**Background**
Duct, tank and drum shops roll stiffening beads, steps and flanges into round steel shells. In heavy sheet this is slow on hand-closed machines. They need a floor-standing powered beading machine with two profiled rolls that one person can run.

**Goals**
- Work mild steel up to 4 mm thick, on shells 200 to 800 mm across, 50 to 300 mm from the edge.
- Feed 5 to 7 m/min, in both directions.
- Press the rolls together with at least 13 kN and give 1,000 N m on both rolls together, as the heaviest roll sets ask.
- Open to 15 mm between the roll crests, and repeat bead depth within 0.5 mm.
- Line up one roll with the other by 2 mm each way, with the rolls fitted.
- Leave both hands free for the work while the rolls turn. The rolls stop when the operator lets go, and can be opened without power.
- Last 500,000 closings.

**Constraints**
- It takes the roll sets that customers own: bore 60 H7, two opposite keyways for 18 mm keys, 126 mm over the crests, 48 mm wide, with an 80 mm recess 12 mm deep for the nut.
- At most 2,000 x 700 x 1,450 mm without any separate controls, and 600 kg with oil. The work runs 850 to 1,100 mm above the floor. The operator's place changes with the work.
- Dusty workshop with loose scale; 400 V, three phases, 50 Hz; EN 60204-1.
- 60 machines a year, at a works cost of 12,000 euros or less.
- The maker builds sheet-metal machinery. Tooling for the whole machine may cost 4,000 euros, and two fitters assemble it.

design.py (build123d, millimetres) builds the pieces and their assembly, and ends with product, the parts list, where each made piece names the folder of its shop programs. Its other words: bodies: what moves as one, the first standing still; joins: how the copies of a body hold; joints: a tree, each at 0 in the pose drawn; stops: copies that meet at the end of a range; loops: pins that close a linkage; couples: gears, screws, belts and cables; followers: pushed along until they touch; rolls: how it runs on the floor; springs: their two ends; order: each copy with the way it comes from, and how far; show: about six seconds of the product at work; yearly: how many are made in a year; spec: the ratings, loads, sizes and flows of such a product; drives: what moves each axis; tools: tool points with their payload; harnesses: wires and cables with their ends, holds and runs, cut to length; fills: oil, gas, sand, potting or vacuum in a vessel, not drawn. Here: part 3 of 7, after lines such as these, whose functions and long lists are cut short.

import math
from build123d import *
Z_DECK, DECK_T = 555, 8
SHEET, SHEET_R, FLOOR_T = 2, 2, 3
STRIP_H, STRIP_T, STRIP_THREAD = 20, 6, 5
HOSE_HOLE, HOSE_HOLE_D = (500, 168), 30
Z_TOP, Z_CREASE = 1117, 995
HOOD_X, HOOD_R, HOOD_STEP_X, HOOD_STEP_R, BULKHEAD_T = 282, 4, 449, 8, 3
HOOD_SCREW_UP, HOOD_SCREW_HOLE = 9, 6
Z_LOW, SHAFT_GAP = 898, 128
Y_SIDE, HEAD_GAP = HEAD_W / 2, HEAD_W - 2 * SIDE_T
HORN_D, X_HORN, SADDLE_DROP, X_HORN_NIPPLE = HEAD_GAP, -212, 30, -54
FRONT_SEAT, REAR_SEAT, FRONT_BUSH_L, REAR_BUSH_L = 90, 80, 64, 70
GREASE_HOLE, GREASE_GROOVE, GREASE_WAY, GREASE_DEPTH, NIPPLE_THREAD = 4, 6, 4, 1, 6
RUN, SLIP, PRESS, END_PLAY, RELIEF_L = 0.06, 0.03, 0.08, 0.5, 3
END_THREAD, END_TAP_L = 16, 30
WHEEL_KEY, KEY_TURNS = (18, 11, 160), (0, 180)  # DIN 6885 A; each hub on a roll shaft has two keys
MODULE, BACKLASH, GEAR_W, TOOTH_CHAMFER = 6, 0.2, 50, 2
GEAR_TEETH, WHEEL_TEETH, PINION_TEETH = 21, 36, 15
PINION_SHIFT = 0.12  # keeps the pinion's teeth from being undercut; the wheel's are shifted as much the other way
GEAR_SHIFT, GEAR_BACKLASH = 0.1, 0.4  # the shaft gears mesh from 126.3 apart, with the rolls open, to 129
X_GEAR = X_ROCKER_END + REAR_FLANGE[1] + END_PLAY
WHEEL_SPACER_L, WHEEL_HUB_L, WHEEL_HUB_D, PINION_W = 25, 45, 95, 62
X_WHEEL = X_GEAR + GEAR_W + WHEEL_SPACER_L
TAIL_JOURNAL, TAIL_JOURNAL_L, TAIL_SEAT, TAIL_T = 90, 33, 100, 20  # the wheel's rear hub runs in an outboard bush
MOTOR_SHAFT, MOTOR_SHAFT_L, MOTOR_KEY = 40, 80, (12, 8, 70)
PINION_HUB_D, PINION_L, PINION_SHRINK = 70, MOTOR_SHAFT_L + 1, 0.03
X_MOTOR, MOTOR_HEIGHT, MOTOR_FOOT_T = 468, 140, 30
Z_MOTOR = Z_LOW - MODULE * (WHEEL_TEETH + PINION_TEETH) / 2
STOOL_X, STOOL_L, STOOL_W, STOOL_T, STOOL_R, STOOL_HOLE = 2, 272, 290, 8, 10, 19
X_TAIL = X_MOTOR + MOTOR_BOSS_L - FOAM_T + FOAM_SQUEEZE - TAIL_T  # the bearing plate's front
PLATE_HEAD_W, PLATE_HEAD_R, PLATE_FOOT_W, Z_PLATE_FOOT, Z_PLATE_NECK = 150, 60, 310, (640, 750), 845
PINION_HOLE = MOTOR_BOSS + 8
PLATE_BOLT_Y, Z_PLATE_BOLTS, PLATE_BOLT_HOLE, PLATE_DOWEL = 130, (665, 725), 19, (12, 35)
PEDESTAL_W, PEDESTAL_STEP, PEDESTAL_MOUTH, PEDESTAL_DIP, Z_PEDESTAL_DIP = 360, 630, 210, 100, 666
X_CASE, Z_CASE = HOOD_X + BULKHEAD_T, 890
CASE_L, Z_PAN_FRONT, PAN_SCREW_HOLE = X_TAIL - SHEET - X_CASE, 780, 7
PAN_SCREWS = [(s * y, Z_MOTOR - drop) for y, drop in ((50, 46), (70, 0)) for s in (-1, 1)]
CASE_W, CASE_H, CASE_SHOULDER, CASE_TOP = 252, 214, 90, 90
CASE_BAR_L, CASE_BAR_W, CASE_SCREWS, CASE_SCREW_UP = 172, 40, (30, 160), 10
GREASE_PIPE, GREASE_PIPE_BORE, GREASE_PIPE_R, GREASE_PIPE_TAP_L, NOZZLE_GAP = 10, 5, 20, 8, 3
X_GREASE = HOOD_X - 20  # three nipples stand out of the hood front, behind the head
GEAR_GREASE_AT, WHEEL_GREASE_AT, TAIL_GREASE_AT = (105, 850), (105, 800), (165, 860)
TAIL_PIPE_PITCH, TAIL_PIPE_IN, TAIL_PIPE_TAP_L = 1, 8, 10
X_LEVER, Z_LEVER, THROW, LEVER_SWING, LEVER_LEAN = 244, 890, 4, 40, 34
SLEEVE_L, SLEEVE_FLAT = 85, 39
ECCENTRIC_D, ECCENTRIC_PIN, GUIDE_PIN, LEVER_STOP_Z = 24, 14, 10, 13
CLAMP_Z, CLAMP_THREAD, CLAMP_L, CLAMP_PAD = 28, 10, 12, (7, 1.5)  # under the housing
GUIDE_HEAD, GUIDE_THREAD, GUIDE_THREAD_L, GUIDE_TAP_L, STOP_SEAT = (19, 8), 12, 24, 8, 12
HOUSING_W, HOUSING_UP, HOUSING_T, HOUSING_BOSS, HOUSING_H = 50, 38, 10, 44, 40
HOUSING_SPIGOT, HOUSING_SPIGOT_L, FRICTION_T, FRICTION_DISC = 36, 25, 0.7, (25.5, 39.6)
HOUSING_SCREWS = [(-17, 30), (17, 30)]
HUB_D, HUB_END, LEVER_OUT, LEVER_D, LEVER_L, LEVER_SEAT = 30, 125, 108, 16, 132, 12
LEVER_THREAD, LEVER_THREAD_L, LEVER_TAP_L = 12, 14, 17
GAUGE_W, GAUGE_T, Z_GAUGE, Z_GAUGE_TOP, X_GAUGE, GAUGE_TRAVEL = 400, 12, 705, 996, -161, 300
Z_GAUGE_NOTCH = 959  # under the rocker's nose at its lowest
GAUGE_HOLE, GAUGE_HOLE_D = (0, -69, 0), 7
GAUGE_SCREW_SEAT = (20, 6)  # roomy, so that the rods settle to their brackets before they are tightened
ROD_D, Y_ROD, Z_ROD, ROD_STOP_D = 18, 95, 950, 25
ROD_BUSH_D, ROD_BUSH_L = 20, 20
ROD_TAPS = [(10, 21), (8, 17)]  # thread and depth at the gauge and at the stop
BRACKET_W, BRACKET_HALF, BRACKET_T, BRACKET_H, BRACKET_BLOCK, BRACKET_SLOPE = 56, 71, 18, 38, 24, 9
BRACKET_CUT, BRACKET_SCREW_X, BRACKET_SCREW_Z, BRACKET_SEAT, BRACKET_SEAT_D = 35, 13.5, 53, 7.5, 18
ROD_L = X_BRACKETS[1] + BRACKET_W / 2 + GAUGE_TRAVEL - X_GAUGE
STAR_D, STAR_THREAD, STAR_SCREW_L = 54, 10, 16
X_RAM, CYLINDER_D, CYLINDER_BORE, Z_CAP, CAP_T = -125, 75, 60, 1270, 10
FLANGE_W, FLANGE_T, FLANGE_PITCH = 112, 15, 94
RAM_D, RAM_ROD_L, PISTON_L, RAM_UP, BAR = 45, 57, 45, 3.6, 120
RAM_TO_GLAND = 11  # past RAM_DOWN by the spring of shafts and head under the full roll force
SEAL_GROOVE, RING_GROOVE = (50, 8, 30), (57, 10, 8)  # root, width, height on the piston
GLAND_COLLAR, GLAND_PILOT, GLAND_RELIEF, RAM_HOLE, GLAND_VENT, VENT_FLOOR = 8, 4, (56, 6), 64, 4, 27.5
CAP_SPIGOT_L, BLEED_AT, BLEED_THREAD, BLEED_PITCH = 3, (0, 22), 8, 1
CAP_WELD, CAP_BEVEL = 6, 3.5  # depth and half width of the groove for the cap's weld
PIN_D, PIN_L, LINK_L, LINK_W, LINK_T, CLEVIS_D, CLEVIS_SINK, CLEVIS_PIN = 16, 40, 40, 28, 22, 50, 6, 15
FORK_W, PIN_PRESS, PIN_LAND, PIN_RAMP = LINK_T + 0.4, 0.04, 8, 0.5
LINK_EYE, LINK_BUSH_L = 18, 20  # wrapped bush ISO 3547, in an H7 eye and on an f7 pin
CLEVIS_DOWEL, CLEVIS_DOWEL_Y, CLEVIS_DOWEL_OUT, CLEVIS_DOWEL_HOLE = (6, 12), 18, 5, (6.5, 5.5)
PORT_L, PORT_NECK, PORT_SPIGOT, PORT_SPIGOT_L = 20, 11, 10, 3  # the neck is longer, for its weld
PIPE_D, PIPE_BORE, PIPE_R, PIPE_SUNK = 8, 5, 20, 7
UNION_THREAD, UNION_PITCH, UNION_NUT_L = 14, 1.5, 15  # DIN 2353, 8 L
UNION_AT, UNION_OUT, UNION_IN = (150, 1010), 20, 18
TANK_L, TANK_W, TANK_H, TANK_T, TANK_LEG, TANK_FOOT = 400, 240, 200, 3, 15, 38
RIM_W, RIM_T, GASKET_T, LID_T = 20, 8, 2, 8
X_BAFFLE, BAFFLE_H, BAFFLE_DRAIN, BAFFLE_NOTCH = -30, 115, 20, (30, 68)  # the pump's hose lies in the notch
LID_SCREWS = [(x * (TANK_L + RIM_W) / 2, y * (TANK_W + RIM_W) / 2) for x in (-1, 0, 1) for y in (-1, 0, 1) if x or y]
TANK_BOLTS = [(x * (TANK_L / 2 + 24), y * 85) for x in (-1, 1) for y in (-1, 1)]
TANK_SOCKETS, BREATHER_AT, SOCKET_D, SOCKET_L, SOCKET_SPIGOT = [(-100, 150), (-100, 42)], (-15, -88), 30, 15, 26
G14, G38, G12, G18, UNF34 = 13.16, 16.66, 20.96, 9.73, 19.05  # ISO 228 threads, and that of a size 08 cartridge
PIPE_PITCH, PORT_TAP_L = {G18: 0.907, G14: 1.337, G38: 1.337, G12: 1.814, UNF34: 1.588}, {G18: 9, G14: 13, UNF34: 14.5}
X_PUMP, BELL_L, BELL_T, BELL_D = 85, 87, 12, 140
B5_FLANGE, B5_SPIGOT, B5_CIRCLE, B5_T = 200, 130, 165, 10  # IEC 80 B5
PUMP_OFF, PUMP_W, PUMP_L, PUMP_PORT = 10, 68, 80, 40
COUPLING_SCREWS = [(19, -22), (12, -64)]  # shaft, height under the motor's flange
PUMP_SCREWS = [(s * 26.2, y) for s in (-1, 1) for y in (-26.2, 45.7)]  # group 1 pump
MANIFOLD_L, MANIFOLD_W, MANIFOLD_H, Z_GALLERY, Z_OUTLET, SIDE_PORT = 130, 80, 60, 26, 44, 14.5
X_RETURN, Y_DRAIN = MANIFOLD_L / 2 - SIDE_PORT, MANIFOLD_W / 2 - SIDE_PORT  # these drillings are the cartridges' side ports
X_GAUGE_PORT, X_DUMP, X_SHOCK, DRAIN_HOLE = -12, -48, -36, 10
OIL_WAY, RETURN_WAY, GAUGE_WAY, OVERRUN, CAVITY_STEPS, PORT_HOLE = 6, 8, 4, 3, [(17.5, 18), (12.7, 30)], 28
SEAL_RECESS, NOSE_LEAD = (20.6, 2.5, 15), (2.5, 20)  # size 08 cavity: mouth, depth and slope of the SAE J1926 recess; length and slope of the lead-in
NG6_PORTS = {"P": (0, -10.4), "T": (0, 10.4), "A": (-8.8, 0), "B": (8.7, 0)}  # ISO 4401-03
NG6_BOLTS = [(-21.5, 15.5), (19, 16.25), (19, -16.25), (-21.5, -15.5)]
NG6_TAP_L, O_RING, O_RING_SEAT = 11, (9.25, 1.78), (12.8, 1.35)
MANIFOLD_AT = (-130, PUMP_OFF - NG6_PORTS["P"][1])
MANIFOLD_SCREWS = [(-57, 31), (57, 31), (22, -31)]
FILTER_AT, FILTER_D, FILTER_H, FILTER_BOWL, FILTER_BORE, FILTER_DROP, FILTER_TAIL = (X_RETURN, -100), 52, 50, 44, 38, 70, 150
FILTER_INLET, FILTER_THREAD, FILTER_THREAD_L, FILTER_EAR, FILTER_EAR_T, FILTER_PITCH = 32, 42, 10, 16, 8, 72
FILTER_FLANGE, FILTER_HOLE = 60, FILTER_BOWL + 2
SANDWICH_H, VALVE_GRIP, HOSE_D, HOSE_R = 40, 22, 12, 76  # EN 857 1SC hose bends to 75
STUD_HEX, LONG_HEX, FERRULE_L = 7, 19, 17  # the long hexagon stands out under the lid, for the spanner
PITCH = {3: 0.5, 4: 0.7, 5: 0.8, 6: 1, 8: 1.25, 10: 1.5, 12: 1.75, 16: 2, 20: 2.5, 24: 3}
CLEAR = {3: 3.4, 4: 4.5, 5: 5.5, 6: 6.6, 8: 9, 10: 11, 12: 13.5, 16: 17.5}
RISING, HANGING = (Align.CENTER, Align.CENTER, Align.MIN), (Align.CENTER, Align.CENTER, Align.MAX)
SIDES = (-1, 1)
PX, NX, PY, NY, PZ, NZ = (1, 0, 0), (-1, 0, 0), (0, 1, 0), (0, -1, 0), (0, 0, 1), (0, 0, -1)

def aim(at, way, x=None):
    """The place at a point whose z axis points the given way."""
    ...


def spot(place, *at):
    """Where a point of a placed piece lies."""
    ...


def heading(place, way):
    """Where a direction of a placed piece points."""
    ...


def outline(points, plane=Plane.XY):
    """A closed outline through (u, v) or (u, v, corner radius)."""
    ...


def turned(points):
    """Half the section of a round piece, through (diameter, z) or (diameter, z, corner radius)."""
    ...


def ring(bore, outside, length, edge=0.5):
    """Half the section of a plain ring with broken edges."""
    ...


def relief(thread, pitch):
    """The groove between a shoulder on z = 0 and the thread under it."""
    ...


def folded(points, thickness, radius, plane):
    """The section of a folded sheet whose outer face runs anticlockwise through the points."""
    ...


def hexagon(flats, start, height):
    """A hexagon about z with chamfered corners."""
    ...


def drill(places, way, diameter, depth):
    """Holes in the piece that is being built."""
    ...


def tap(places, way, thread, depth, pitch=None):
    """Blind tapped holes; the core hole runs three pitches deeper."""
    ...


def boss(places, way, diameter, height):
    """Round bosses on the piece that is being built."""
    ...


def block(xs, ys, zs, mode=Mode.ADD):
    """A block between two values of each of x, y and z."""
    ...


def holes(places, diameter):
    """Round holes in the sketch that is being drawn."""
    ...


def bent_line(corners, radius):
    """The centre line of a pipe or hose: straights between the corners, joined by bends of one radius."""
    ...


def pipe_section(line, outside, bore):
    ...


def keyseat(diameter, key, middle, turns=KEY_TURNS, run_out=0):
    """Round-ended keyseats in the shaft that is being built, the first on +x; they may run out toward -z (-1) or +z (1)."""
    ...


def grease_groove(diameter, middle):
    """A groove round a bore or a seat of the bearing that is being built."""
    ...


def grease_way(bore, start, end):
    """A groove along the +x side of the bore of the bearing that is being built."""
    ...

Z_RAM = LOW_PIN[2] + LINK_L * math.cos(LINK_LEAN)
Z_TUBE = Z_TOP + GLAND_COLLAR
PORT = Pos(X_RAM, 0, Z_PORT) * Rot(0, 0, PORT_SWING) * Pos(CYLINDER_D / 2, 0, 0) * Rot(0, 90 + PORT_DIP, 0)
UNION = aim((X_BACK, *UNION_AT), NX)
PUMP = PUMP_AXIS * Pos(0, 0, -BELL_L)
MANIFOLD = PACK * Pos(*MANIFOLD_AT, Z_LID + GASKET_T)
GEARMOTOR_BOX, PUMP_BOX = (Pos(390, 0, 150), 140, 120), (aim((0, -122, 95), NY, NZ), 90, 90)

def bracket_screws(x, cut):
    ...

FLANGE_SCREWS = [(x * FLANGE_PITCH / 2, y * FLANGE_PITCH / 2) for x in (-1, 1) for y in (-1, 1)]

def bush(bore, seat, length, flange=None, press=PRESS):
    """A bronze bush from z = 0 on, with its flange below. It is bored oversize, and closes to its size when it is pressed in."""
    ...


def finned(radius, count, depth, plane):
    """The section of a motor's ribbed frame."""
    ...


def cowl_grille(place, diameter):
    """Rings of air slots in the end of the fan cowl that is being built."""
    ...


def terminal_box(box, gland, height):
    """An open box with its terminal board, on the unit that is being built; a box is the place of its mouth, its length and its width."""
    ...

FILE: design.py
CASE_CORNERS = [(CASE_W / 2, 0), (CASE_W / 2, CASE_SHOULDER), (CASE_TOP / 2, CASE_H), (-CASE_TOP / 2, CASE_H), (-CASE_W / 2, CASE_SHOULDER), (-CASE_W / 2, 0)]


def make_gear_case_half():
    """One half is the pan that catches the gears' spent grease, the other their cover; origin on the joint, at the hood's front."""
    with BuildPart() as part:
        extrude(folded(CASE_CORNERS, SHEET, SHEET_R, Plane.YZ), amount=CASE_L, dir=PX)
        drill([(x, -CASE_W / 2, CASE_SCREW_UP) for x in CASE_SCREWS], PY, HOOD_SCREW_HOLE, CASE_W)
    return part.part


def case_section():
    return outline([CASE_CORNERS[0], *[(*p, SHEET + SHEET_R) for p in CASE_CORNERS[1:-1]], CASE_CORNERS[-1]])


def make_gear_cover_end():
    """It is cut out round the head of the bearing plate."""
    half, radius = PLATE_HEAD_W / 2 + SHEET, PLATE_HEAD_R + SHEET
    top = Z_LOW - Z_CASE + half
    with BuildPart() as part:
        extrude(case_section(), amount=SHEET, dir=PZ)
        extrude(outline([(half, 0), (half, top, radius), (-half, top, radius), (-half, 0)]), amount=SHEET, dir=PZ, mode=Mode.SUBTRACT)
    return part.part


def make_gear_pan_end():
    """It is screwed flat on the bearing plate, and the pinion goes in through both."""
    with BuildPart() as part:
        extrude(case_section(), amount=SHEET, dir=PZ)
        drill([(0, Z_CASE - Z_MOTOR, 0)], PZ, PINION_HOLE, SHEET)
        drill([(0, Z_CASE - Z_LOW, 0)], PZ, TAIL_SEAT + 2, SHEET)
        drill([(y, Z_CASE - z, 0) for y, z in PAN_SCREWS], PZ, PAN_SCREW_HOLE, SHEET)
    return part.part


def make_gear_pan_front():
    """Welded all round into the pan's front end, so that spent grease stays in."""
    with BuildPart() as part:
        with BuildSketch():
            add(case_section())
            offset(amount=-SHEET)
            Rectangle(CASE_W, 2 * (Z_CASE - Z_PAN_FRONT), mode=Mode.SUBTRACT)
        extrude(amount=SHEET, dir=PZ)
    return part.part


PLATE_BOLTS = [(s * PLATE_BOLT_Y, z - Z_LOW) for s in SIDES for z in Z_PLATE_BOLTS]
PLATE_DOWELS = [(s * PLATE_BOLT_Y, sum(Z_PLATE_BOLTS) / 2 - Z_LOW) for s in SIDES]
TAIL_GREASE_PORT = aim((PLATE_HEAD_W / 2, TAIL_GREASE_AT[1] - Z_LOW, TAIL_T / 2), PX)
PEDESTAL_BACK = X_MOTOR + STOOL_X - X_TAIL


def about_shaft(half):
    """An outline that is alike on both sides, through (y, z) of the machine, with its origin on the lower shaft's axis."""
    half = [(y, z - Z_LOW, *corner) for y, z, *corner in half]
    return outline(half + [(-y, *rest) for y, *rest in half[::-1]])


def make_bearing_pedestal():
    """Welded on the deck across the motor stool's front; its two ears are faced, on z = 0, for the bearing plate."""
    top = Z_PLATE_FOOT[1]
    with BuildPart() as part:
        with BuildSketch(Plane.XY.offset(PEDESTAL_BACK)):
            add(about_shaft([(PEDESTAL_W / 2, Z_DECK), (PLATE_FOOT_W / 2, top, 10), (PEDESTAL_MOUTH / 2, top, 10), (PEDESTAL_DIP / 2, Z_PEDESTAL_DIP, 10)]))
        extrude(amount=TAIL_T, dir=NZ)
        block((-PEDESTAL_W, PEDESTAL_W), (PEDESTAL_STEP - Z_LOW, 0), (0, PEDESTAL_BACK), Mode.SUBTRACT)
        drill([(*at, 0) for at in PLATE_BOLTS], NZ, 16, TAIL_T)
        drill([(*at, 0) for at in PLATE_DOWELS], NZ, PLATE_DOWEL[0], TAIL_T)
    return part.part


def make_bearing_plate(seat=TAIL_SEAT):
    """Carries the tail bush. It finds its place on the wheel's journal, and is then bolted and dowelled to the pedestal."""
    (bottom, shoulder), head, foot = Z_PLATE_FOOT, PLATE_HEAD_W / 2, PLATE_FOOT_W / 2
    port = [spot(TAIL_GREASE_PORT, 0, 0, 0)]
    with BuildPart() as part:
        extrude(about_shaft([(foot, bottom, 10), (foot, shoulder, 10), (head, Z_PLATE_NECK, 10), (head, Z_LOW + head, PLATE_HEAD_R)]), amount=TAIL_T, dir=PZ)
        drill([(0, 0, 0)], PZ, seat, TAIL_T)
        drill([(0, Z_MOTOR - Z_LOW, 0)], PZ, PINION_HOLE, TAIL_T)
        drill([(*at, 0) for at in PLATE_BOLTS], PZ, PLATE_BOLT_HOLE, TAIL_T)
        drill([(*at, 0) for at in PLATE_DOWELS], PZ, PLATE_DOWEL[0], TAIL_T)
        drill([(y, z - Z_LOW, 0) for y, z in PAN_SCREWS], PZ, STRIP_THREAD - PITCH[STRIP_THREAD], TAIL_T)
        drill([(y, z - Z_LOW, 0) for y, z in PAN_SCREWS], PZ, STRIP_THREAD, TAIL_T / 2)
        tap(port, NX, GREASE_PIPE, TAIL_PIPE_TAP_L, TAIL_PIPE_PITCH)
        drill(port, NX, GREASE_PIPE_BORE, head)
    return part.part


def make_tail_bush():
    """Grease runs round its seat and through a hole to a way along the top of its bore, where the load never lies."""
    with BuildPart() as part:
        add(bush(TAIL_JOURNAL, TAIL_SEAT, TAIL_T))
        grease_groove(TAIL_SEAT + PRESS, TAIL_T / 2)
        drill([(0, 0, TAIL_T / 2)], PX, GREASE_HOLE - 1, TAIL_SEAT)
        grease_way(TAIL_JOURNAL, 0, TAIL_T)
    return part.part


def to_teeth(at, x, teeth, shift=0):
    """The two legs of a grease pipe that runs along to the middle of a gear on the lower shaft, and turns in to end just off its teeth."""
    return x + GEAR_W / 2 - X_GREASE, round(math.dist(at, (0, Z_LOW)) - MODULE * (teeth / 2 + 1 + shift) - NOZZLE_GAP, 1)


GEAR_PIPE, WHEEL_PIPE = to_teeth(GEAR_GREASE_AT, X_GEAR, GEAR_TEETH, GEAR_SHIFT), to_teeth(WHEEL_GREASE_AT, X_WHEEL + WHEEL_HUB_L, WHEEL_TEETH, -PINION_SHIFT)
TAIL_PIPE = (X_TAIL + TAIL_T / 2 - X_GREASE, TAIL_GREASE_AT[0] - PLATE_HEAD_W / 2 + TAIL_PIPE_IN)


def grease_pipe(length, leg):
    """Its nipple is screwed in at the origin; it runs along z and turns to +x."""
    line = bent_line([(0, 0, 0), (0, 0, length), (leg, 0, length)], GREASE_PIPE_R)
    with BuildPart() as part:
        sweep(pipe_section(line, GREASE_PIPE, GREASE_PIPE_BORE), line)
        drill([(0, 0, 0)], PZ, NIPPLE_THREAD, GREASE_PIPE_TAP_L)
    return part.part


def make_gear_grease_pipe():
    """The lower shaft gear's teeth wipe the grease off its mouth and carry it into the mesh."""
    return grease_pipe(*GEAR_PIPE)


def make_wheel_grease_pipe():
    return grease_pipe(*WHEEL_PIPE)


def make_tail_grease_pipe():
    """Screwed into the bearing plate's edge with sealant."""
    return grease_pipe(*TAIL_PIPE)


def make_case_bar():
    """Both halves of the gear case are screwed to it."""
    with BuildPart() as part:
        Box(CASE_BAR_L, STRIP_T, CASE_BAR_W, align=(Align.MIN, Align.CENTER, Align.CENTER))
        drill([(x, -STRIP_T / 2, s * CASE_SCREW_UP) for x in CASE_SCREWS for s in SIDES], PY, STRIP_THREAD, STRIP_T)
    return part.part


Z_PINION_KEY = MOTOR_SHAFT_L / 2


def make_gearmotor_shaft():
    with BuildPart() as part:
        seat = MOTOR_SHAFT + PINION_SHRINK
        revolve(turned([(0, -62), (49.9, -62), (49.9, 0), (seat, 0), (seat, MOTOR_SHAFT_L - 1), (seat - 2, MOTOR_SHAFT_L), (0, MOTOR_SHAFT_L)]))
        keyseat(MOTOR_SHAFT, MOTOR_KEY, Z_PINION_KEY, KEY_TURNS[:1])
        drill([(0, 0, MOTOR_SHAFT_L)], NZ, END_THREAD, 36)
    return part.part


# ---------------------------------------------------------------- shift lever


LEVER_STOP = aim((0, 1 - HOUSING_BOSS / 2, LEVER_STOP_Z), NY)
SHIFT_CLAMP = aim((0, (RUN - ECCENTRIC_D) / 2, CLAMP_Z), NY)


def make_eccentric_housing():
    half = HOUSING_W / 2
    with BuildPart() as part:
        with BuildSketch():
            Circle(HOUSING_BOSS / 2)
            add(outline([(-HOUSING_BOSS / 2, 0), (HOUSING_BOSS / 2, 0), (half, 12), (half, HOUSING_UP, 2), (-half, HOUSING_UP, 2), (-half, 12)]))
            holes(HOUSING_SCREWS, CLEAR[6])
        extrude(amount=HOUSING_T)
        spigot = HOUSING_SPIGOT - RUN
        revolve(turned([(0, -HOUSING_SPIGOT_L), (spigot - 1, -HOUSING_SPIGOT_L), (spigot, 0.5 - HOUSING_SPIGOT_L), (spigot, 0), (HOUSING_BOSS, 0), (HOUSING_BOSS, HOUSING_H - 1.5), (HOUSING_BOSS - 3, HOUSING_H), (0, HOUSING_H)]))
        drill([(0, 0, HOUSING_H)], NZ, ECCENTRIC_D, HOUSING_H + HOUSING_SPIGOT_L)
        seat = spot(LEVER_STOP, 0, 0, 0)
        drill([seat], NY, STOP_SEAT, 2)
        drill([seat], PY, 6, HOUSING_BOSS / 4)
        drill([(0, 0, CLAMP_Z)], NY, CLAMP_THREAD, HOUSING_BOSS)
    return part.part


def make_shift_clamp_screw():
    """Locks the eccentric against the rolls' end thrust; the face of its brass pad is the origin."""
    pad, pad_l = CLAMP_PAD
    with BuildPart() as part:
        add(set_screw(CLAMP_THREAD, CLAMP_L).moved(Pos(0, 0, pad_l + CLAMP_L)))
        boss([(0, 0, 0)], PZ, pad, pad_l)
    return part.part


LEVER = Pos(0, 0, LEVER_OUT) * Rot(0, 0, LEVER_LEAN) * aim((0, LEVER_SEAT, 0), PY)
CLIP_T, CLIP_GROOVE = 1.2, 22.9  # DIN 471, 24
STOP_SLOT, STOP_FLAT = 8, 4.95  # the flat that meets the stop screw's tip at both ends of the swing


def make_eccentric():
    journal, hub, groove = ECCENTRIC_D - RUN, HOUSING_H + FRICTION_T, -HOUSING_SPIGOT_L - CLIP_T
    inner = FRONT_SEAT / 2 + 1 - Y_SIDE
    with BuildPart() as part:
        clip = [(journal, groove), (CLIP_GROOVE, groove), (CLIP_GROOVE, groove + CLIP_T + 0.1), (journal, groove + CLIP_T + 0.1)]
        revolve(turned([(0, inner), (journal - 1, inner), (journal, inner + 0.5), *clip, (journal, hub), (HUB_D, hub), (HUB_D, HUB_END, 4), (0, HUB_END)]))
        boss([(0, THROW, inner)], NZ, ECCENTRIC_PIN - RUN, inner + Y_SIDE - SLEEVE_FLAT - 0.3)
        block((-HUB_D, HUB_D), (-HUB_D, -STOP_FLAT), (LEVER_STOP_Z - STOP_SLOT / 2, LEVER_STOP_Z + STOP_SLOT / 2), Mode.SUBTRACT)
        seat, way = spot(LEVER, 0, 0, 0), heading(LEVER, PZ)
        drill([seat], way, LEVER_D + 1, HUB_D)
        tap([seat], heading(LEVER, NZ), LEVER_THREAD, LEVER_TAP_L)
    return part.part

def make_lever():
    end = LEVER_L - LEVER_SEAT
    with BuildPart() as part:
        revolve(turned([(0, -LEVER_THREAD_L), (LEVER_THREAD - 2, -LEVER_THREAD_L), (LEVER_THREAD, 1 - LEVER_THREAD_L), *relief(LEVER_THREAD, PITCH[LEVER_THREAD])[::-1], (LEVER_D, 0), (LEVER_D, end - 1), (LEVER_D - 2, end), (0, end)]))
    return part.part


def flat_ring(bore, outside, thickness):
    with BuildPart() as part:
        with BuildSketch():
            Circle(outside / 2)
            Circle(bore / 2, mode=Mode.SUBTRACT)
        extrude(amount=thickness)
    return part.part


def make_circlip():
    with BuildPart() as part:
        add(flat_ring(CLIP_GROOVE, 30, CLIP_T))
        block((-1.5, 1.5), (0, 16), (0, CLIP_T), Mode.SUBTRACT)
    return part.part


def make_guide_screw():
    """Keeps the thrust sleeve from turning, and leads grease to it."""
    pin, tip, (flats, head) = GUIDE_PIN - RUN, SLEEVE_FLAT + 1 - Y_SIDE, GUIDE_HEAD
    with BuildPart() as part:
        add(hexagon(flats, 0, head))
        revolve(turned([(0, 0), *relief(GUIDE_THREAD, PITCH[GUIDE_THREAD]), (GUIDE_THREAD, -GUIDE_THREAD_L), (pin, -GUIDE_THREAD_L - 1), (pin, tip + 0.5), (pin - 1, tip), (0, tip)]))
        tap([(0, 0, head)], NZ, NIPPLE_THREAD, GUIDE_TAP_L)
        drill([(0, 0, head)], NZ, GREASE_HOLE, head - tip)
    return part.part


# ---------------------------------------------------------------- gauge


def make_gauge_plate():
    """Origin on the lower shaft's axis; z = 0 is the face that the work runs on."""
    top, bottom, half, notch, floor = Z_GAUGE_TOP - Z_LOW, Z_GAUGE - Z_LOW, GAUGE_W / 2, Y_SIDE + 2, Z_GAUGE_NOTCH - Z_LOW
    with BuildPart() as part:
        extrude(outline([(-half, bottom, 10), (half, bottom, 10), (half, top, 20), (notch, top, 5), (notch, floor, 6), (30, floor), (30, 0), (-30, 0), (-30, floor), (-notch, floor, 6), (-notch, top, 5), (-half, top, 20)]), amount=GAUGE_T, dir=NZ)
        drill([(0, 0, 0)], NZ, HORN_D + 3, GAUGE_T)
        drill([GAUGE_HOLE], NZ, GAUGE_HOLE_D, GAUGE_T)
        with Locations(*[(s * Y_ROD, Z_ROD - Z_LOW, 0) for s in (-1, 1)]):
            CounterBoreHole(CLEAR[10] / 2, GAUGE_SCREW_SEAT[0] / 2, GAUGE_SCREW_SEAT[1], GAUGE_T)
    return part.part


def make_guide_rod():
    rod = ROD_D - RUN
    with BuildPart() as part:
        revolve(turned([(0, 0), (rod - 1, 0), (rod, 0.5), (rod, ROD_L - 0.5), (rod - 1, ROD_L), (0, ROD_L)]))
        tap([(0, 0, 0)], PZ, *ROD_TAPS[0])
        tap([(0, 0, ROD_L)], NZ, *ROD_TAPS[1])
    return part.part


def rod_bracket(cut):
    """Origin on the head's side, level with the rod; the front one is cut off under its block."""
    rise = BRACKET_BLOCK + BRACKET_SLOPE
    upper = [(0, BRACKET_HALF), (BRACKET_T, BRACKET_HALF), (BRACKET_T, rise, 11), (BRACKET_H, BRACKET_BLOCK)]
    lower = [(BRACKET_H, -BRACKET_BLOCK), (BRACKET_T - 4, -BRACKET_CUT), (0, -BRACKET_CUT)] if cut else [(u, -v, *corner) for u, v, *corner in upper[::-1]]
    screws = [(x, z - Z_ROD) for x, z in bracket_screws(0, cut)]
    with BuildPart() as part:
        extrude(outline(upper + lower, Plane.ZY), amount=BRACKET_W / 2, both=True)
        drill([(-BRACKET_W / 2, 0, Y_ROD - Y_SIDE)], PX, ROD_BUSH_D, BRACKET_W)
        drill([(0, 0, BRACKET_H)], NZ, STAR_THREAD, BRACKET_H - (Y_ROD - Y_SIDE))
        drill([(*at, 0) for at in screws], PZ, CLEAR[10], BRACKET_T)
        drill([(*at, BRACKET_SEAT) for at in screws], PZ, BRACKET_SEAT_D, BRACKET_T)
    return part.part


def make_front_bracket():
    return rod_bracket(True)


def make_rear_bracket():
    return rod_bracket(False)


def make_star_knob():
    """The tip of its screw is the origin."""
    neck = STAR_SCREW_L
    with BuildPart() as part:
        revolve(turned([(0, 0), (STAR_THREAD - 2, 0), (STAR_THREAD, 1), (STAR_THREAD, neck), (24, neck), (26, neck + 14), (STAR_D, neck + 20, 4), (STAR_D, neck + 34, 6), (38, neck + 36), (0, neck + 36)]))
        with Locations((0, 0, neck)), PolarLocations(STAR_D / 2 + 10, 7, start_angle=15):
            Cylinder(13.5, 40, align=RISING, mode=Mode.SUBTRACT)
    return part.part


def make_star_knob_cap():
    with BuildPart() as part:
        with BuildSketch(Plane.XZ):
            with BuildLine():
                Polyline((0, 7), (0, 0), (17, 0))
                RadiusArc((17, 0), (0, 7), -(17**2 + 7**2) / 14)
            make_face()
        revolve()
    return part.part


# ---------------------------------------------------------------- cylinder


def make_cylinder_tube():
    port = Pos(-X_RAM, 0, -Z_TUBE) * PORT
    with BuildPart() as part:
        revolve(turned([(CYLINDER_BORE + 3, 0), (CYLINDER_D, 0), (CYLINDER_D, Z_CAP - Z_TUBE - CAP_BEVEL), (CYLINDER_D - 2 * CAP_WELD, Z_CAP - Z_TUBE), (CYLINDER_BORE, Z_CAP - Z_TUBE), (CYLINDER_BORE, 4)]))
        drill([spot(port, 0, 0, -PORT_SPIGOT_L)], heading(port, PZ), PORT_SPIGOT, 15)
        drill([spot(port, 0, 0, 0)], heading(port, NZ), PIPE_BORE, 14)
    return part.part


def make_cylinder_cap():
    """Its nose is the ram's upper stop; air is let out beside it. Its spigot backs the weld, which fills the groove."""
    nose, spigot = Z_RAM + RAM_ROD_L + PISTON_L + RAM_UP - Z_CAP, CYLINDER_BORE - 0.2
    with BuildPart() as part:
        revolve(turned([(0, nose), (30, nose), (30, -CAP_SPIGOT_L), (spigot, -CAP_SPIGOT_L), (spigot, 0), (CYLINDER_D - 2 * CAP_WELD, 0), (CYLINDER_D, CAP_BEVEL), (CYLINDER_D, CAP_T - 1), (CYLINDER_D - 2, CAP_T), (0, CAP_T)]))
        drill([(*BLEED_AT, CAP_T)], NZ, BLEED_THREAD, CAP_T + CAP_SPIGOT_L)
    return part.part


def make_cylinder_flange():
    with BuildPart() as part:
        with BuildSketch():
            RectangleRounded(FLANGE_W, FLANGE_W, 2)
            holes([(0, 0)], CYLINDER_D)
            holes(FLANGE_SCREWS, CLEAR[10])
        extrude(amount=FLANGE_T)
    return part.part


def make_port_nipple():
    spigot = [(PIPE_BORE, -PORT_SPIGOT_L), (PORT_SPIGOT, -PORT_SPIGOT_L), (PORT_SPIGOT, PORT_NECK - 1)]
    cone = [(PIPE_D + 1.5, PORT_L), (PIPE_D, PORT_L - PIPE_SUNK / 2), (PIPE_D, PORT_L - PIPE_SUNK), (PIPE_BORE, PORT_L - PIPE_SUNK)]
    with BuildPart() as part:
        revolve(turned([*spigot, (UNION_THREAD, PORT_NECK + 1), (UNION_THREAD, PORT_L - 1), (UNION_THREAD - 2, PORT_L), *cone]))
    return part.part


def make_gland():
    """Centres the cylinder on the head, guides the rod and stops the ram when no rolls are fitted; a slot vents the room under the piston."""
    top, body, collar, pilot = Z_RAM + RAM_ROD_L - RAM_TO_GLAND - Z_TOP, CYLINDER_BORE - RUN, CYLINDER_D - 0.2, RAM_HOLE - RUN
    room, room_top = GLAND_RELIEF
    outside = [(pilot - 1, -GLAND_PILOT), (pilot, 0.5 - GLAND_PILOT), (pilot, 0), (collar, 0), (collar, GLAND_COLLAR), (body, GLAND_COLLAR), (body, top - 1), (body - 2, top)]
    with BuildPart() as part:
        revolve(turned([(room, -GLAND_PILOT), *outside, (RAM_D + 2, top), (RAM_D, top - 1), (RAM_D, room_top), (room, room_top)]))
        block((VENT_FLOOR, collar), (-GLAND_VENT / 2, GLAND_VENT / 2), (-GLAND_PILOT, top), Mode.SUBTRACT)
    return part.part


def make_ram():
    """Piston and rod in one; origin on the pin of its fork."""
    rod, piston, top, end = RAM_D - RUN, CYLINDER_BORE - 0.3, RAM_ROD_L + PISTON_L, -LINK_W / 2
    grooves = []
    for root, width, height in (RING_GROOVE, SEAL_GROOVE):
        z = RAM_ROD_L + height
        grooves += [(piston, z), (root, z), (root, z + width), (piston, z + width)]
    with BuildPart() as part:
        revolve(turned([(0, end), (rod - 2, end), (rod, end + 1), (rod, RAM_ROD_L), (piston, RAM_ROD_L), *grooves, (piston, top - 2), (piston - 2, top), (0, top)]))
        block((-rod, rod), (-FORK_W / 2, FORK_W / 2), (end, LINK_W / 2 + 1), Mode.SUBTRACT)
        drill([(0, -rod, 0)], PY, PIN_D, 2 * rod)
    return part.part


def make_piston_seal():
    root, width, _ = SEAL_GROOVE
    with BuildPart() as part:
        revolve(turned([(root, 0), (CYLINDER_BORE - 0.4, 0), (CYLINDER_BORE + 0.6, width - 1), (CYLINDER_BORE - 3, width - 1), (root + 5, 3), (root + 3, width - 1), (root - 0.6, width - 1)]))
    return part.part


def make_link():
    with BuildPart() as part:
        with BuildSketch():
            with Locations((LINK_L / 2, 0)):
                SlotCenterToCenter(LINK_L, LINK_W)
            holes([(0, 0), (LINK_L, 0)], LINK_EYE)
        extrude(amount=LINK_T / 2, both=True)
    return part.part


def make_clevis():
    """The rocking pad. It drops into the rocker's top, where a pin keeps it square and the ram's push keeps it seated; it lifts out with the ram."""
    seat, top, (dowel_d, dowel_l) = CLEVIS_D - RUN, CLEVIS_PIN + LINK_W / 2 - 1, CLEVIS_DOWEL
    with BuildPart() as part:
        revolve(turned([(0, -CLEVIS_SINK), (seat - 4, -CLEVIS_SINK), (seat, 2 - CLEVIS_SINK), (seat, top - 3), (seat - 6, top), (0, top)]))
        block((-seat, seat), (-FORK_W / 2, FORK_W / 2), (0, top), Mode.SUBTRACT)
        drill([(0, -seat, CLEVIS_PIN)], PY, PIN_D, 2 * seat)
        drill([(0, CLEVIS_DOWEL_Y, -CLEVIS_SINK)], PZ, dowel_d, dowel_l - CLEVIS_DOWEL_OUT + 1)
    return part.part


def make_clevis_dowel():
    diameter, length = CLEVIS_DOWEL
    with BuildPart() as part:
        revolve(ring(diameter - 2.4, diameter + PRESS, length, 0.4))
        block((-0.4, 0.4), (0, diameter), (0, length), Mode.SUBTRACT)
    return part.part


def make_link_pin():
    """Its body slips through fork and bush; the land at z = 0 goes in last and is pressed into one cheek."""
    land, body = PIN_D + PIN_PRESS, PIN_D - SLIP
    with BuildPart() as part:
        revolve(turned([(0, 0), (land - 1, 0), (land, 0.5), (land, PIN_LAND), (body, PIN_LAND + PIN_RAMP), (body, PIN_L - 1.5), (body - 1, PIN_L), (0, PIN_L)]))
    return part.part


def dowel(diameter, length):
    """An m6 pin from z = 0 on."""
    fit, lead = diameter + 0.015, diameter / 10
    with BuildPart() as part:
        revolve(turned([(0, 0), (fit - 2 * lead, 0), (fit, lead), (fit, length - lead), (fit - 2 * lead, length), (0, length)]))
    return part.part


PIPE_CORNERS = [spot(PORT, 0, 0, PORT_L - PIPE_SUNK), spot(PORT, 0, 0, 272), (190, 89, Z_TOP - 3), (215, *UNION_AT), spot(UNION, 0, 0, UNION_OUT - PIPE_SUNK)]


def make_cylinder_pipe():
    """Origin at its end in the cylinder's port."""
    line = bent_line([Vector(p) - Vector(PIPE_CORNERS[0]) for p in PIPE_CORNERS], PIPE_R)
    with BuildPart() as part:
        sweep(pipe_section(line, PIPE_D, PIPE_BORE), line)
    return part.part


def make_union_nut():
    """With its cutting ring; the mouth of the nipple lies on z = 0."""
    with BuildPart() as part:
        add(hexagon(17, -8, UNION_NUT_L))
        revolve(turned([(0, -8), (UNION_THREAD, -8), (UNION_THREAD, 0), (PIPE_D, 0), (PIPE_D, UNION_NUT_L), (0, UNION_NUT_L)]), mode=Mode.SUBTRACT)
    return part.part


def make_bulkhead_union():
    """The head's back lies on z = 0, and its hexagon bears on the inside of the hood front."""
    start = -BULKHEAD_T - 6
    with BuildPart() as part:
        add(hexagon(19, start, 6))
        boss([(0, 0, -UNION_IN)], PZ, UNION_THREAD, UNION_IN + UNION_OUT)
        drill([(0, 0, UNION_OUT)], NZ, PIPE_D, PIPE_SUNK)
        drill([(0, 0, UNION_OUT)], NZ, PIPE_BORE, UNION_IN + UNION_OUT)
    return part.part


# ---------------------------------------------------------------- power pack


TANK_CORNERS = [(-TANK_W / 2, TANK_H), (-TANK_W / 2, TANK_LEG), (TANK_W / 2, TANK_LEG), (TANK_W / 2, TANK_H)]
TANK_END_CORNERS = [(-TANK_T, TANK_H), (-TANK_T, 0), (TANK_FOOT, 0)]


def make_tank_shell():
    with BuildPart() as part:
        extrude(folded(TANK_CORNERS, TANK_T, TANK_T, Plane.YZ), amount=TANK_L / 2 - TANK_T, both=True)
        drill([(x, -TANK_W / 2, z) for x, z in TANK_SOCKETS], PY, SOCKET_SPIGOT, TANK_T)
    return part.part


def make_tank_end():
    """Its outer face lies on x = 0, and its foot points along +x."""
    with BuildPart() as part:
        extrude(folded(TANK_END_CORNERS, TANK_T, TANK_T, Plane.XZ), amount=TANK_W / 2, both=True)
        drill([(x - TANK_L / 2, y, 0) for x, y in TANK_BOLTS if x > 0], PZ, CLEAR[8], TANK_T)
    return part.part


def make_baffle():
    """Parts the returning oil from the strainer; origin on the tank's floor."""
    half, (width, floor) = TANK_W / 2 - TANK_T, BAFFLE_NOTCH
    notch = [(PUMP_OFF + width / 2, BAFFLE_H, 3), (PUMP_OFF + width / 2, floor, 10), (PUMP_OFF - width / 2, floor, 10), (PUMP_OFF - width / 2, BAFFLE_H, 3)]
    with BuildPart() as part:
        extrude(outline([(BAFFLE_DRAIN - half, 0), (half - BAFFLE_DRAIN, 0), (half, BAFFLE_DRAIN), (half, BAFFLE_H), *notch, (-half, BAFFLE_H), (-half, BAFFLE_DRAIN)]), amount=TANK_T, dir=PZ)
    return part.part


def tank_plate(thickness, screw_d, open_inside):
    with BuildPart() as part:
        with BuildSketch():
            RectangleRounded(TANK_L + 2 * RIM_W, TANK_W + 2 * RIM_W, 10)
            holes(LID_SCREWS, screw_d)
            if open_inside:
                RectangleRounded(TANK_L - 2 * TANK_T, TANK_W - 2 * TANK_T, 3, mode=Mode.SUBTRACT)
        extrude(amount=thickness)
    return part.part


def make_tank_rim():
    return tank_plate(RIM_T, 6, True)


def make_tank_gasket():
    return tank_plate(GASKET_T, CLEAR[6], True)


BELL_BOLTS = [(x * B5_CIRCLE / 2 / math.sqrt(2), y * B5_CIRCLE / 2 / math.sqrt(2)) for x in (-1, 1) for y in (-1, 1)]
DRAINS = [(X_DUMP, -Y_DRAIN), (X_SHOCK, Y_DRAIN)]
FILTER_SCREWS = [(FILTER_AT[0] + s * FILTER_PITCH / 2, FILTER_AT[1]) for s in SIDES]
OIL_HOLES = [([NG6_PORTS["P"]], PORT_HOLE), (DRAINS, DRAIN_HOLE)]  # under the manifold, through gasket and lid


def on_lid(places, z=0):
    """Points (x, y) of the manifold on the tank's lid."""
    return [(MANIFOLD_AT[0] + x, MANIFOLD_AT[1] + y, z) for x, y in places]


def make_tank_lid():
    """Its holes for bolts are tapped, so that motor, manifold and filter come off from above."""
    with BuildPart() as part:
        add(tank_plate(LID_T, CLEAR[6], False))
        drill([(X_PUMP, 0, 0)], PZ, BELL_D + 2, LID_T)
        drill([(X_PUMP + x, y, 0) for x, y in BELL_BOLTS], PZ, 10, LID_T)
        for places, diameter in OIL_HOLES:
            drill(on_lid(places), PZ, diameter, LID_T)
        drill(on_lid(MANIFOLD_SCREWS), PZ, 8, LID_T)
        drill(on_lid([FILTER_AT]), PZ, FILTER_HOLE, LID_T)
        drill(on_lid(FILTER_SCREWS), PZ, 6, LID_T)
        drill([(*BREATHER_AT, 0)], PZ, SOCKET_SPIGOT, LID_T)
    return part.part


def make_bell_gasket():
    with BuildPart() as part:
        with BuildSketch():
            Circle(B5_FLANGE / 2)
            holes([(0, 0)], BELL_D + 2)
            holes(BELL_BOLTS, CLEAR[10])
        extrude(amount=GASKET_T)
    return part.part


def filter_flange():
    with BuildSketch() as sketch:
        Circle(FILTER_FLANGE / 2)
        SlotCenterToCenter(FILTER_PITCH, FILTER_EAR)
        holes([(s * FILTER_PITCH / 2, 0) for s in SIDES], CLEAR[6])
    return sketch.sketch


def make_manifold_gasket():
    with BuildPart() as part:
        with BuildSketch():
            RectangleRounded(MANIFOLD_L, MANIFOLD_W, 2)
            for places, diameter in OIL_HOLES:
                holes(places, diameter)
            holes(MANIFOLD_SCREWS, CLEAR[8])
        extrude(amount=GASKET_T)
    return part.part


def make_filter_gasket():
    with BuildPart() as part:
        with BuildSketch():
            add(filter_flange())
            holes([(0, 0)], FILTER_HOLE)
        extrude(amount=GASKET_T)
    return part.part


def make_tank_socket():
    """A welded G1/2 port."""
    with BuildPart() as part:
        revolve(turned([(G12, -TANK_T), (SOCKET_SPIGOT, -TANK_T), (SOCKET_SPIGOT, 0), (SOCKET_D, 0), (SOCKET_D, SOCKET_L - 0.5), (SOCKET_D - 1, SOCKET_L), (G12, SOCKET_L)]))
    return part.part


def port_plug(thread, flats, length, head=6):
    with BuildPart() as part:
        add(hexagon(flats, 0, head))
        boss([(0, 0, 0)], NZ, thread, length)
    return part.part


def make_level_glass():
    with BuildPart() as part:
        add(port_plug(G12, 27, 10, 8))
        drill([(0, 0, 8)], NZ, 18, 2)
    return part.part


def make_breather():
    with BuildPart() as part:
        add(port_plug(G12, 24, 12))
        revolve(turned([(0, 6), (20, 6), (20, 12), (46, 12), (46, 38, 6), (0, 38)]))
    return part.part


def make_bell_housing():
    """The motor's flange lies on z = 0, the pump on its underside."""
    with BuildPart() as part:
        revolve(turned([(B5_SPIGOT, 0), (B5_FLANGE, 0), (B5_FLANGE, -BELL_T), (BELL_D, -BELL_T), (BELL_D - 8, -BELL_L), (25.4, -BELL_L), (25.4, 12 - BELL_L), (BELL_D - 22, 12 - BELL_L), (BELL_D - 14, -4), (B5_SPIGOT, -4)]))
        drill([(*at, 0) for at in BELL_BOLTS], NZ, CLEAR[10], BELL_T)
        drill([(*at, -BELL_L) for at in PUMP_SCREWS], PZ, 6, 11)
        drill([(0, 0, COUPLING_SCREWS[1][1])], NY, 18, BELL_D)
    return part.part


def make_pump_motor_case():
    with BuildPart() as part:
        revolve(turned([(0, -3.5), (B5_SPIGOT - 0.05, -3.5), (B5_SPIGOT - 0.05, 0), (B5_FLANGE, 0), (B5_FLANGE, B5_T), (120, B5_T), (120, 40), (0, 40)]))
        extrude(finned(79, 20, 11, Plane.XY.offset(40)), amount=125)
        revolve(turned([(0, 165), (158, 165), (158, 232, 16), (0, 232)]))
        cowl_grille(Pos(0, 0, 232), 126)
        terminal_box(PUMP_BOX, 16, 62)
        drill([(*at, 0) for at in BELL_BOLTS], PZ, 12, B5_T)
        drill([(0, 0, -3.5)], PZ, 20, 43.5)
    return part.part


def make_pump_motor_shaft():
    with BuildPart() as part:
        revolve(turned([(0, 40), (19.9, 40), (19.9, 0), (19, 0), (19, -39), (17, -40), (0, -40)]))
        block((6, 12), (-3, 3), (-36, -4))
    return part.part


def make_coupling():
    """A jaw coupling, both hubs with their spider; the motor's flange lies on z = 0."""
    with BuildPart() as part:
        revolve(turned([(0, -10), (40, -10), (40, -34), (37, -34), (37, -48), (40, -48), (40, -72), (0, -72)]))
        drill([(0, 0, -10)], NZ, 19, 30)
        block((0, 12.3), (-3, 3), (-40, -10), Mode.SUBTRACT)
        drill([(0, 0, -72)], PZ, 12, 16)
        block((0, 7.4), (-1.5, 1.5), (-72, -56), Mode.SUBTRACT)
        drill([(0, 0, z) for _, z in COUPLING_SCREWS], NY, 5, 20)
    return part.part


def make_pump_body():
    half = PUMP_W / 2
    with BuildPart() as part:
        with BuildSketch():
            with Locations((0, PUMP_OFF)):
                RectangleRounded(PUMP_W, 88, 7)
            holes(PUMP_SCREWS, 7)
        extrude(amount=-16)
        with BuildSketch():
            with Locations((0, PUMP_OFF)):
                RectangleRounded(PUMP_W, 54, 4)
                RectangleRounded(38, 86, 12)
        extrude(amount=-PUMP_L)
        boss([(0, 0, 0)], PZ, 25.35, 4)
        drill([(0, 0, 4)], NZ, 12.1, 44)
        drill([(half, PUMP_OFF, -PUMP_PORT)], NX, G38, 13)
        drill([(-half, PUMP_OFF, -PUMP_PORT)], PX, G14, 13)
        drill([(-half, PUMP_OFF, -PUMP_PORT)], PX, 6, PUMP_W)
    return part.part


def make_pump_shaft():
    with BuildPart() as part:
        boss([(0, 0, -40)], PZ, 12, 69)
        block((4, 7.2), (-1.5, 1.5), (16, 28))
    return part.part


def make_strainer():
    with BuildPart() as part:
        add(port_plug(G38, 22, 11, 8))
        revolve(turned([(0, 8), (46, 8), (46, 13), (43, 13), (43, 63), (46, 63), (46, 68), (0, 68)]))
        drill([(0, 0, -11)], PZ, 10, 70)
    return part.part


def stud_end(head=STUD_HEX):
    """A hose's G1/4 male end; its hexagon bears on z = 0, and the hose leaves behind its ferrule."""
    with BuildPart() as part:
        add(port_plug(G14, 19, 11, head))
        boss([(0, 0, head)], PZ, HOSE_D + 4, FERRULE_L)
        drill([(0, 0, -11)], PZ, 6, 11 + head + FERRULE_L)
    return part.part


def swivel_end():
    """A hose's 8 L swivel nut; the nipple's mouth lies on z = 0."""
    with BuildPart() as part:
        add(hexagon(17, -8, UNION_NUT_L))
        boss([(0, 0, STUD_HEX)], PZ, HOSE_D + 4, FERRULE_L)
        drill([(0, 0, -8)], PZ, UNION_THREAD, 8)
        drill([(0, 0, 0)], PZ, 6, STUD_HEX + FERRULE_L)
    return part.part


def hose(first, corners, last, first_end, last_head):
    """A hose between two ports, with its origin in the first."""
    home = first.inverse()
    line = bent_line([(0, 0, STUD_HEX + FERRULE_L), *[spot(home, *p) for p in corners], spot(home * last, 0, 0, last_head + FERRULE_L)], HOSE_R)
    with BuildPart() as part:
        sweep(pipe_section(line, HOSE_D, 6), line)
        add(first_end)
        add(stud_end(last_head).moved(home * last))
    return part.part


PUMP_OUTLET = PUMP * aim((-PUMP_W / 2, PUMP_OFF, -PUMP_PORT), NX)
P_PORT = MANIFOLD * aim((*NG6_PORTS["P"], 0), NZ)
OUTLET_PORT = aim((-MANIFOLD_L / 2, 0, Z_OUTLET), NX)
A_PORT = MANIFOLD * OUTLET_PORT
HOSE_START = UNION * aim((0, 0, -UNION_IN), NZ)


def make_pump_hose():
    return hose(PUMP_OUTLET, [(*spot(P_PORT, 0, 0, 0)[:2], spot(PUMP_OUTLET, 0, 0, 0)[2])], P_PORT, stud_end(), LONG_HEX)


def make_cylinder_hose():
    _, y, z = spot(A_PORT, 0, 0, 0)
    return hose(HOSE_START, [(420, *UNION_AT), (*HOSE_HOLE, 880), (*HOSE_HOLE, 430), (HOSE_HOLE[0], y, z)], A_PORT, swivel_end(), STUD_HEX)


def make_return_filter():
    """Its head stands on the lid, with the inlet toward +y; its bowl hangs in the tank, and its tail ends under the oil."""
    with BuildPart() as part:
        extrude(filter_flange(), amount=FILTER_EAR_T)
        revolve(turned([(0, FILTER_H), (FILTER_D, FILTER_H), (FILTER_D, 0), (FILTER_BOWL, 0), (FILTER_BOWL, -FILTER_DROP - 4, 5), (12, -FILTER_DROP - 4), (12, -FILTER_TAIL), (0, -FILTER_TAIL)]))
        boss([(0, 0, Z_GALLERY)], PY, 24, FILTER_INLET)
        for bore, depth in ((FILTER_THREAD, FILTER_THREAD_L + 1), (FILTER_BORE, FILTER_H + FILTER_DROP), (RETURN_WAY, FILTER_H + FILTER_TAIL)):
            drill([(0, 0, FILTER_H)], NZ, bore, depth)
        drill([(0, FILTER_INLET, Z_GALLERY)], NY, G14, FILTER_INLET)
    return part.part


def make_filter_element():
    """It stands on the bowl's floor, and lifts out upward once the cap is off."""
    length, disc = FILTER_DROP + FILTER_H - FILTER_THREAD_L, FILTER_BORE - 0.4
    with BuildPart() as part:
        revolve(turned([(RETURN_WAY, 0), (disc, 0), (disc, 4), (30, 4), (30, length - 4), (disc, length - 4), (disc, length), (0, length), (0, length - 4), (RETURN_WAY, length - 4)]))
    return part.part


def make_filter_cap():
    """A pin rises from its hexagon when the element is clogged."""
    with BuildPart() as part:
        revolve(turned([(0, -FILTER_THREAD_L), (FILTER_THREAD, -FILTER_THREAD_L), (FILTER_THREAD, 0), (FILTER_D, 0), (FILTER_D, 5, 2), (0, 5)]))
        add(hexagon(24, 5, 10))
        boss([(0, 0, 15)], PZ, 10, 6)
    return part.part


RETURN_UNION_L = -FILTER_AT[1] - FILTER_INLET - MANIFOLD_W / 2


def make_return_union():
    """From the manifold, on z = 0, to the filter's inlet."""
    with BuildPart() as part:
        add(port_plug(G14, 19, 11, RETURN_UNION_L))
        boss([(0, 0, RETURN_UNION_L)], PZ, G14, 11)
        drill([(0, 0, -11)], PZ, RETURN_WAY, RETURN_UNION_L + 22)
    return part.part


RELIEF_PORT = aim((MANIFOLD_L / 2, NG6_PORTS["P"][1], Z_GALLERY), PX)
GAUGE_PORT, DUMP_PORT = (aim((x, -MANIFOLD_W / 2, Z_OUTLET), NY) for x in (X_GAUGE_PORT, X_DUMP))
SHOCK_PORT = aim((X_SHOCK, MANIFOLD_W / 2, Z_OUTLET), PY)
RETURN_PORT = aim((X_RETURN, -MANIFOLD_W / 2, Z_GALLERY), NY)
GALLERY_PLUG = aim((MANIFOLD_L / 2, NG6_PORTS["T"][1], Z_GALLERY), PX)
CAVITIES = [RELIEF_PORT, DUMP_PORT, SHOCK_PORT]

# Ports: place, thread, length and bore of the drilling. Drops: the height that each valve port is drilled down to
MANIFOLD_PORTS = [
    (aim((*NG6_PORTS["P"], 0), NZ), G14, Z_OUTLET, OIL_WAY),
    (RETURN_PORT, G14, MANIFOLD_W / 2 + NG6_PORTS["T"][1] + OVERRUN, OIL_WAY),
    (OUTLET_PORT, G14, MANIFOLD_L / 2 + NG6_PORTS["A"][0] + OVERRUN, OIL_WAY),
    (GAUGE_PORT, G14, MANIFOLD_W / 2, GAUGE_WAY),
    (GALLERY_PLUG, G18, MANIFOLD_L / 2 + 2 * OVERRUN, RETURN_WAY),
    (DUMP_PORT, UNF34, MANIFOLD_W / 2, OIL_WAY),
    (SHOCK_PORT, UNF34, MANIFOLD_W / 2, OIL_WAY),
    (RELIEF_PORT, UNF34, MANIFOLD_L / 2 + OVERRUN, OIL_WAY),
]
MANIFOLD_DROPS = {"P": Z_OUTLET, "T": Z_GALLERY + OVERRUN, "A": Z_OUTLET, "B": MANIFOLD_H - 5}

# A cavity's two cones, each from (diameter, z) to (diameter, z): the outer seal's recess, and the nose seal's lead-in
CAVITY_CONES = [
    [(SEAL_RECESS[0], 0), (SEAL_RECESS[0] - 2 * SEAL_RECESS[1] * math.tan(math.radians(SEAL_RECESS[2])), -SEAL_RECESS[1])],
    [(CAVITY_STEPS[1][0] + 2 * NOSE_LEAD[0] * math.tan(math.radians(NOSE_LEAD[1])), -CAVITY_STEPS[0][1]), (CAVITY_STEPS[1][0], -CAVITY_STEPS[0][1] - NOSE_LEAD[0])],
]


def cavity():
    """The room for a size 08 cartridge, under z = 0; the recess runs out into the thread at 45 degrees."""
    (core, ledge), (nose, floor) = CAVITY_STEPS
    recess, lead_in = CAVITY_CONES
    foot, z = recess[1]
    with BuildPart() as part:
        revolve(turned([(0, 0), *recess, (core, z - (foot - core) / 2), (core, -ledge), *lead_in, (nose, -floor), (0, -floor)]))
    return part.part


def make_manifold():
    """Subplate for NG6 valves, with a relief cartridge from P to T. The cylinder's line, behind the pilot check valve,
    has the gauge, a shock valve and a dump valve; both valves drain straight down into the tank.
    """
    with BuildPart() as part:
        Box(MANIFOLD_L, MANIFOLD_W, MANIFOLD_H, align=RISING)
        for name, floor in MANIFOLD_DROPS.items():
            drill([(*NG6_PORTS[name], MANIFOLD_H)], NZ, OIL_WAY, MANIFOLD_H - floor + OVERRUN)
        for port, size, length, bore in MANIFOLD_PORTS:
            mouth, inward = [spot(port, 0, 0, 0)], heading(port, NZ)
            if port in CAVITIES:
                add(cavity().moved(port), mode=Mode.SUBTRACT)
                drill(mouth, inward, size, PORT_TAP_L[size])
            else:
                tap(mouth, inward, size, PORT_TAP_L[size], PIPE_PITCH[size])
            drill(mouth, inward, bore, length)
        tap([(*at, MANIFOLD_H) for at in NG6_BOLTS], NZ, 5, NG6_TAP_L)
        drill([(*at, 0) for at in DRAINS], PZ, OIL_WAY, Z_OUTLET)
        drill([(*at, 0) for at in MANIFOLD_SCREWS], PZ, CLEAR[8], MANIFOLD_H)
    return part.part
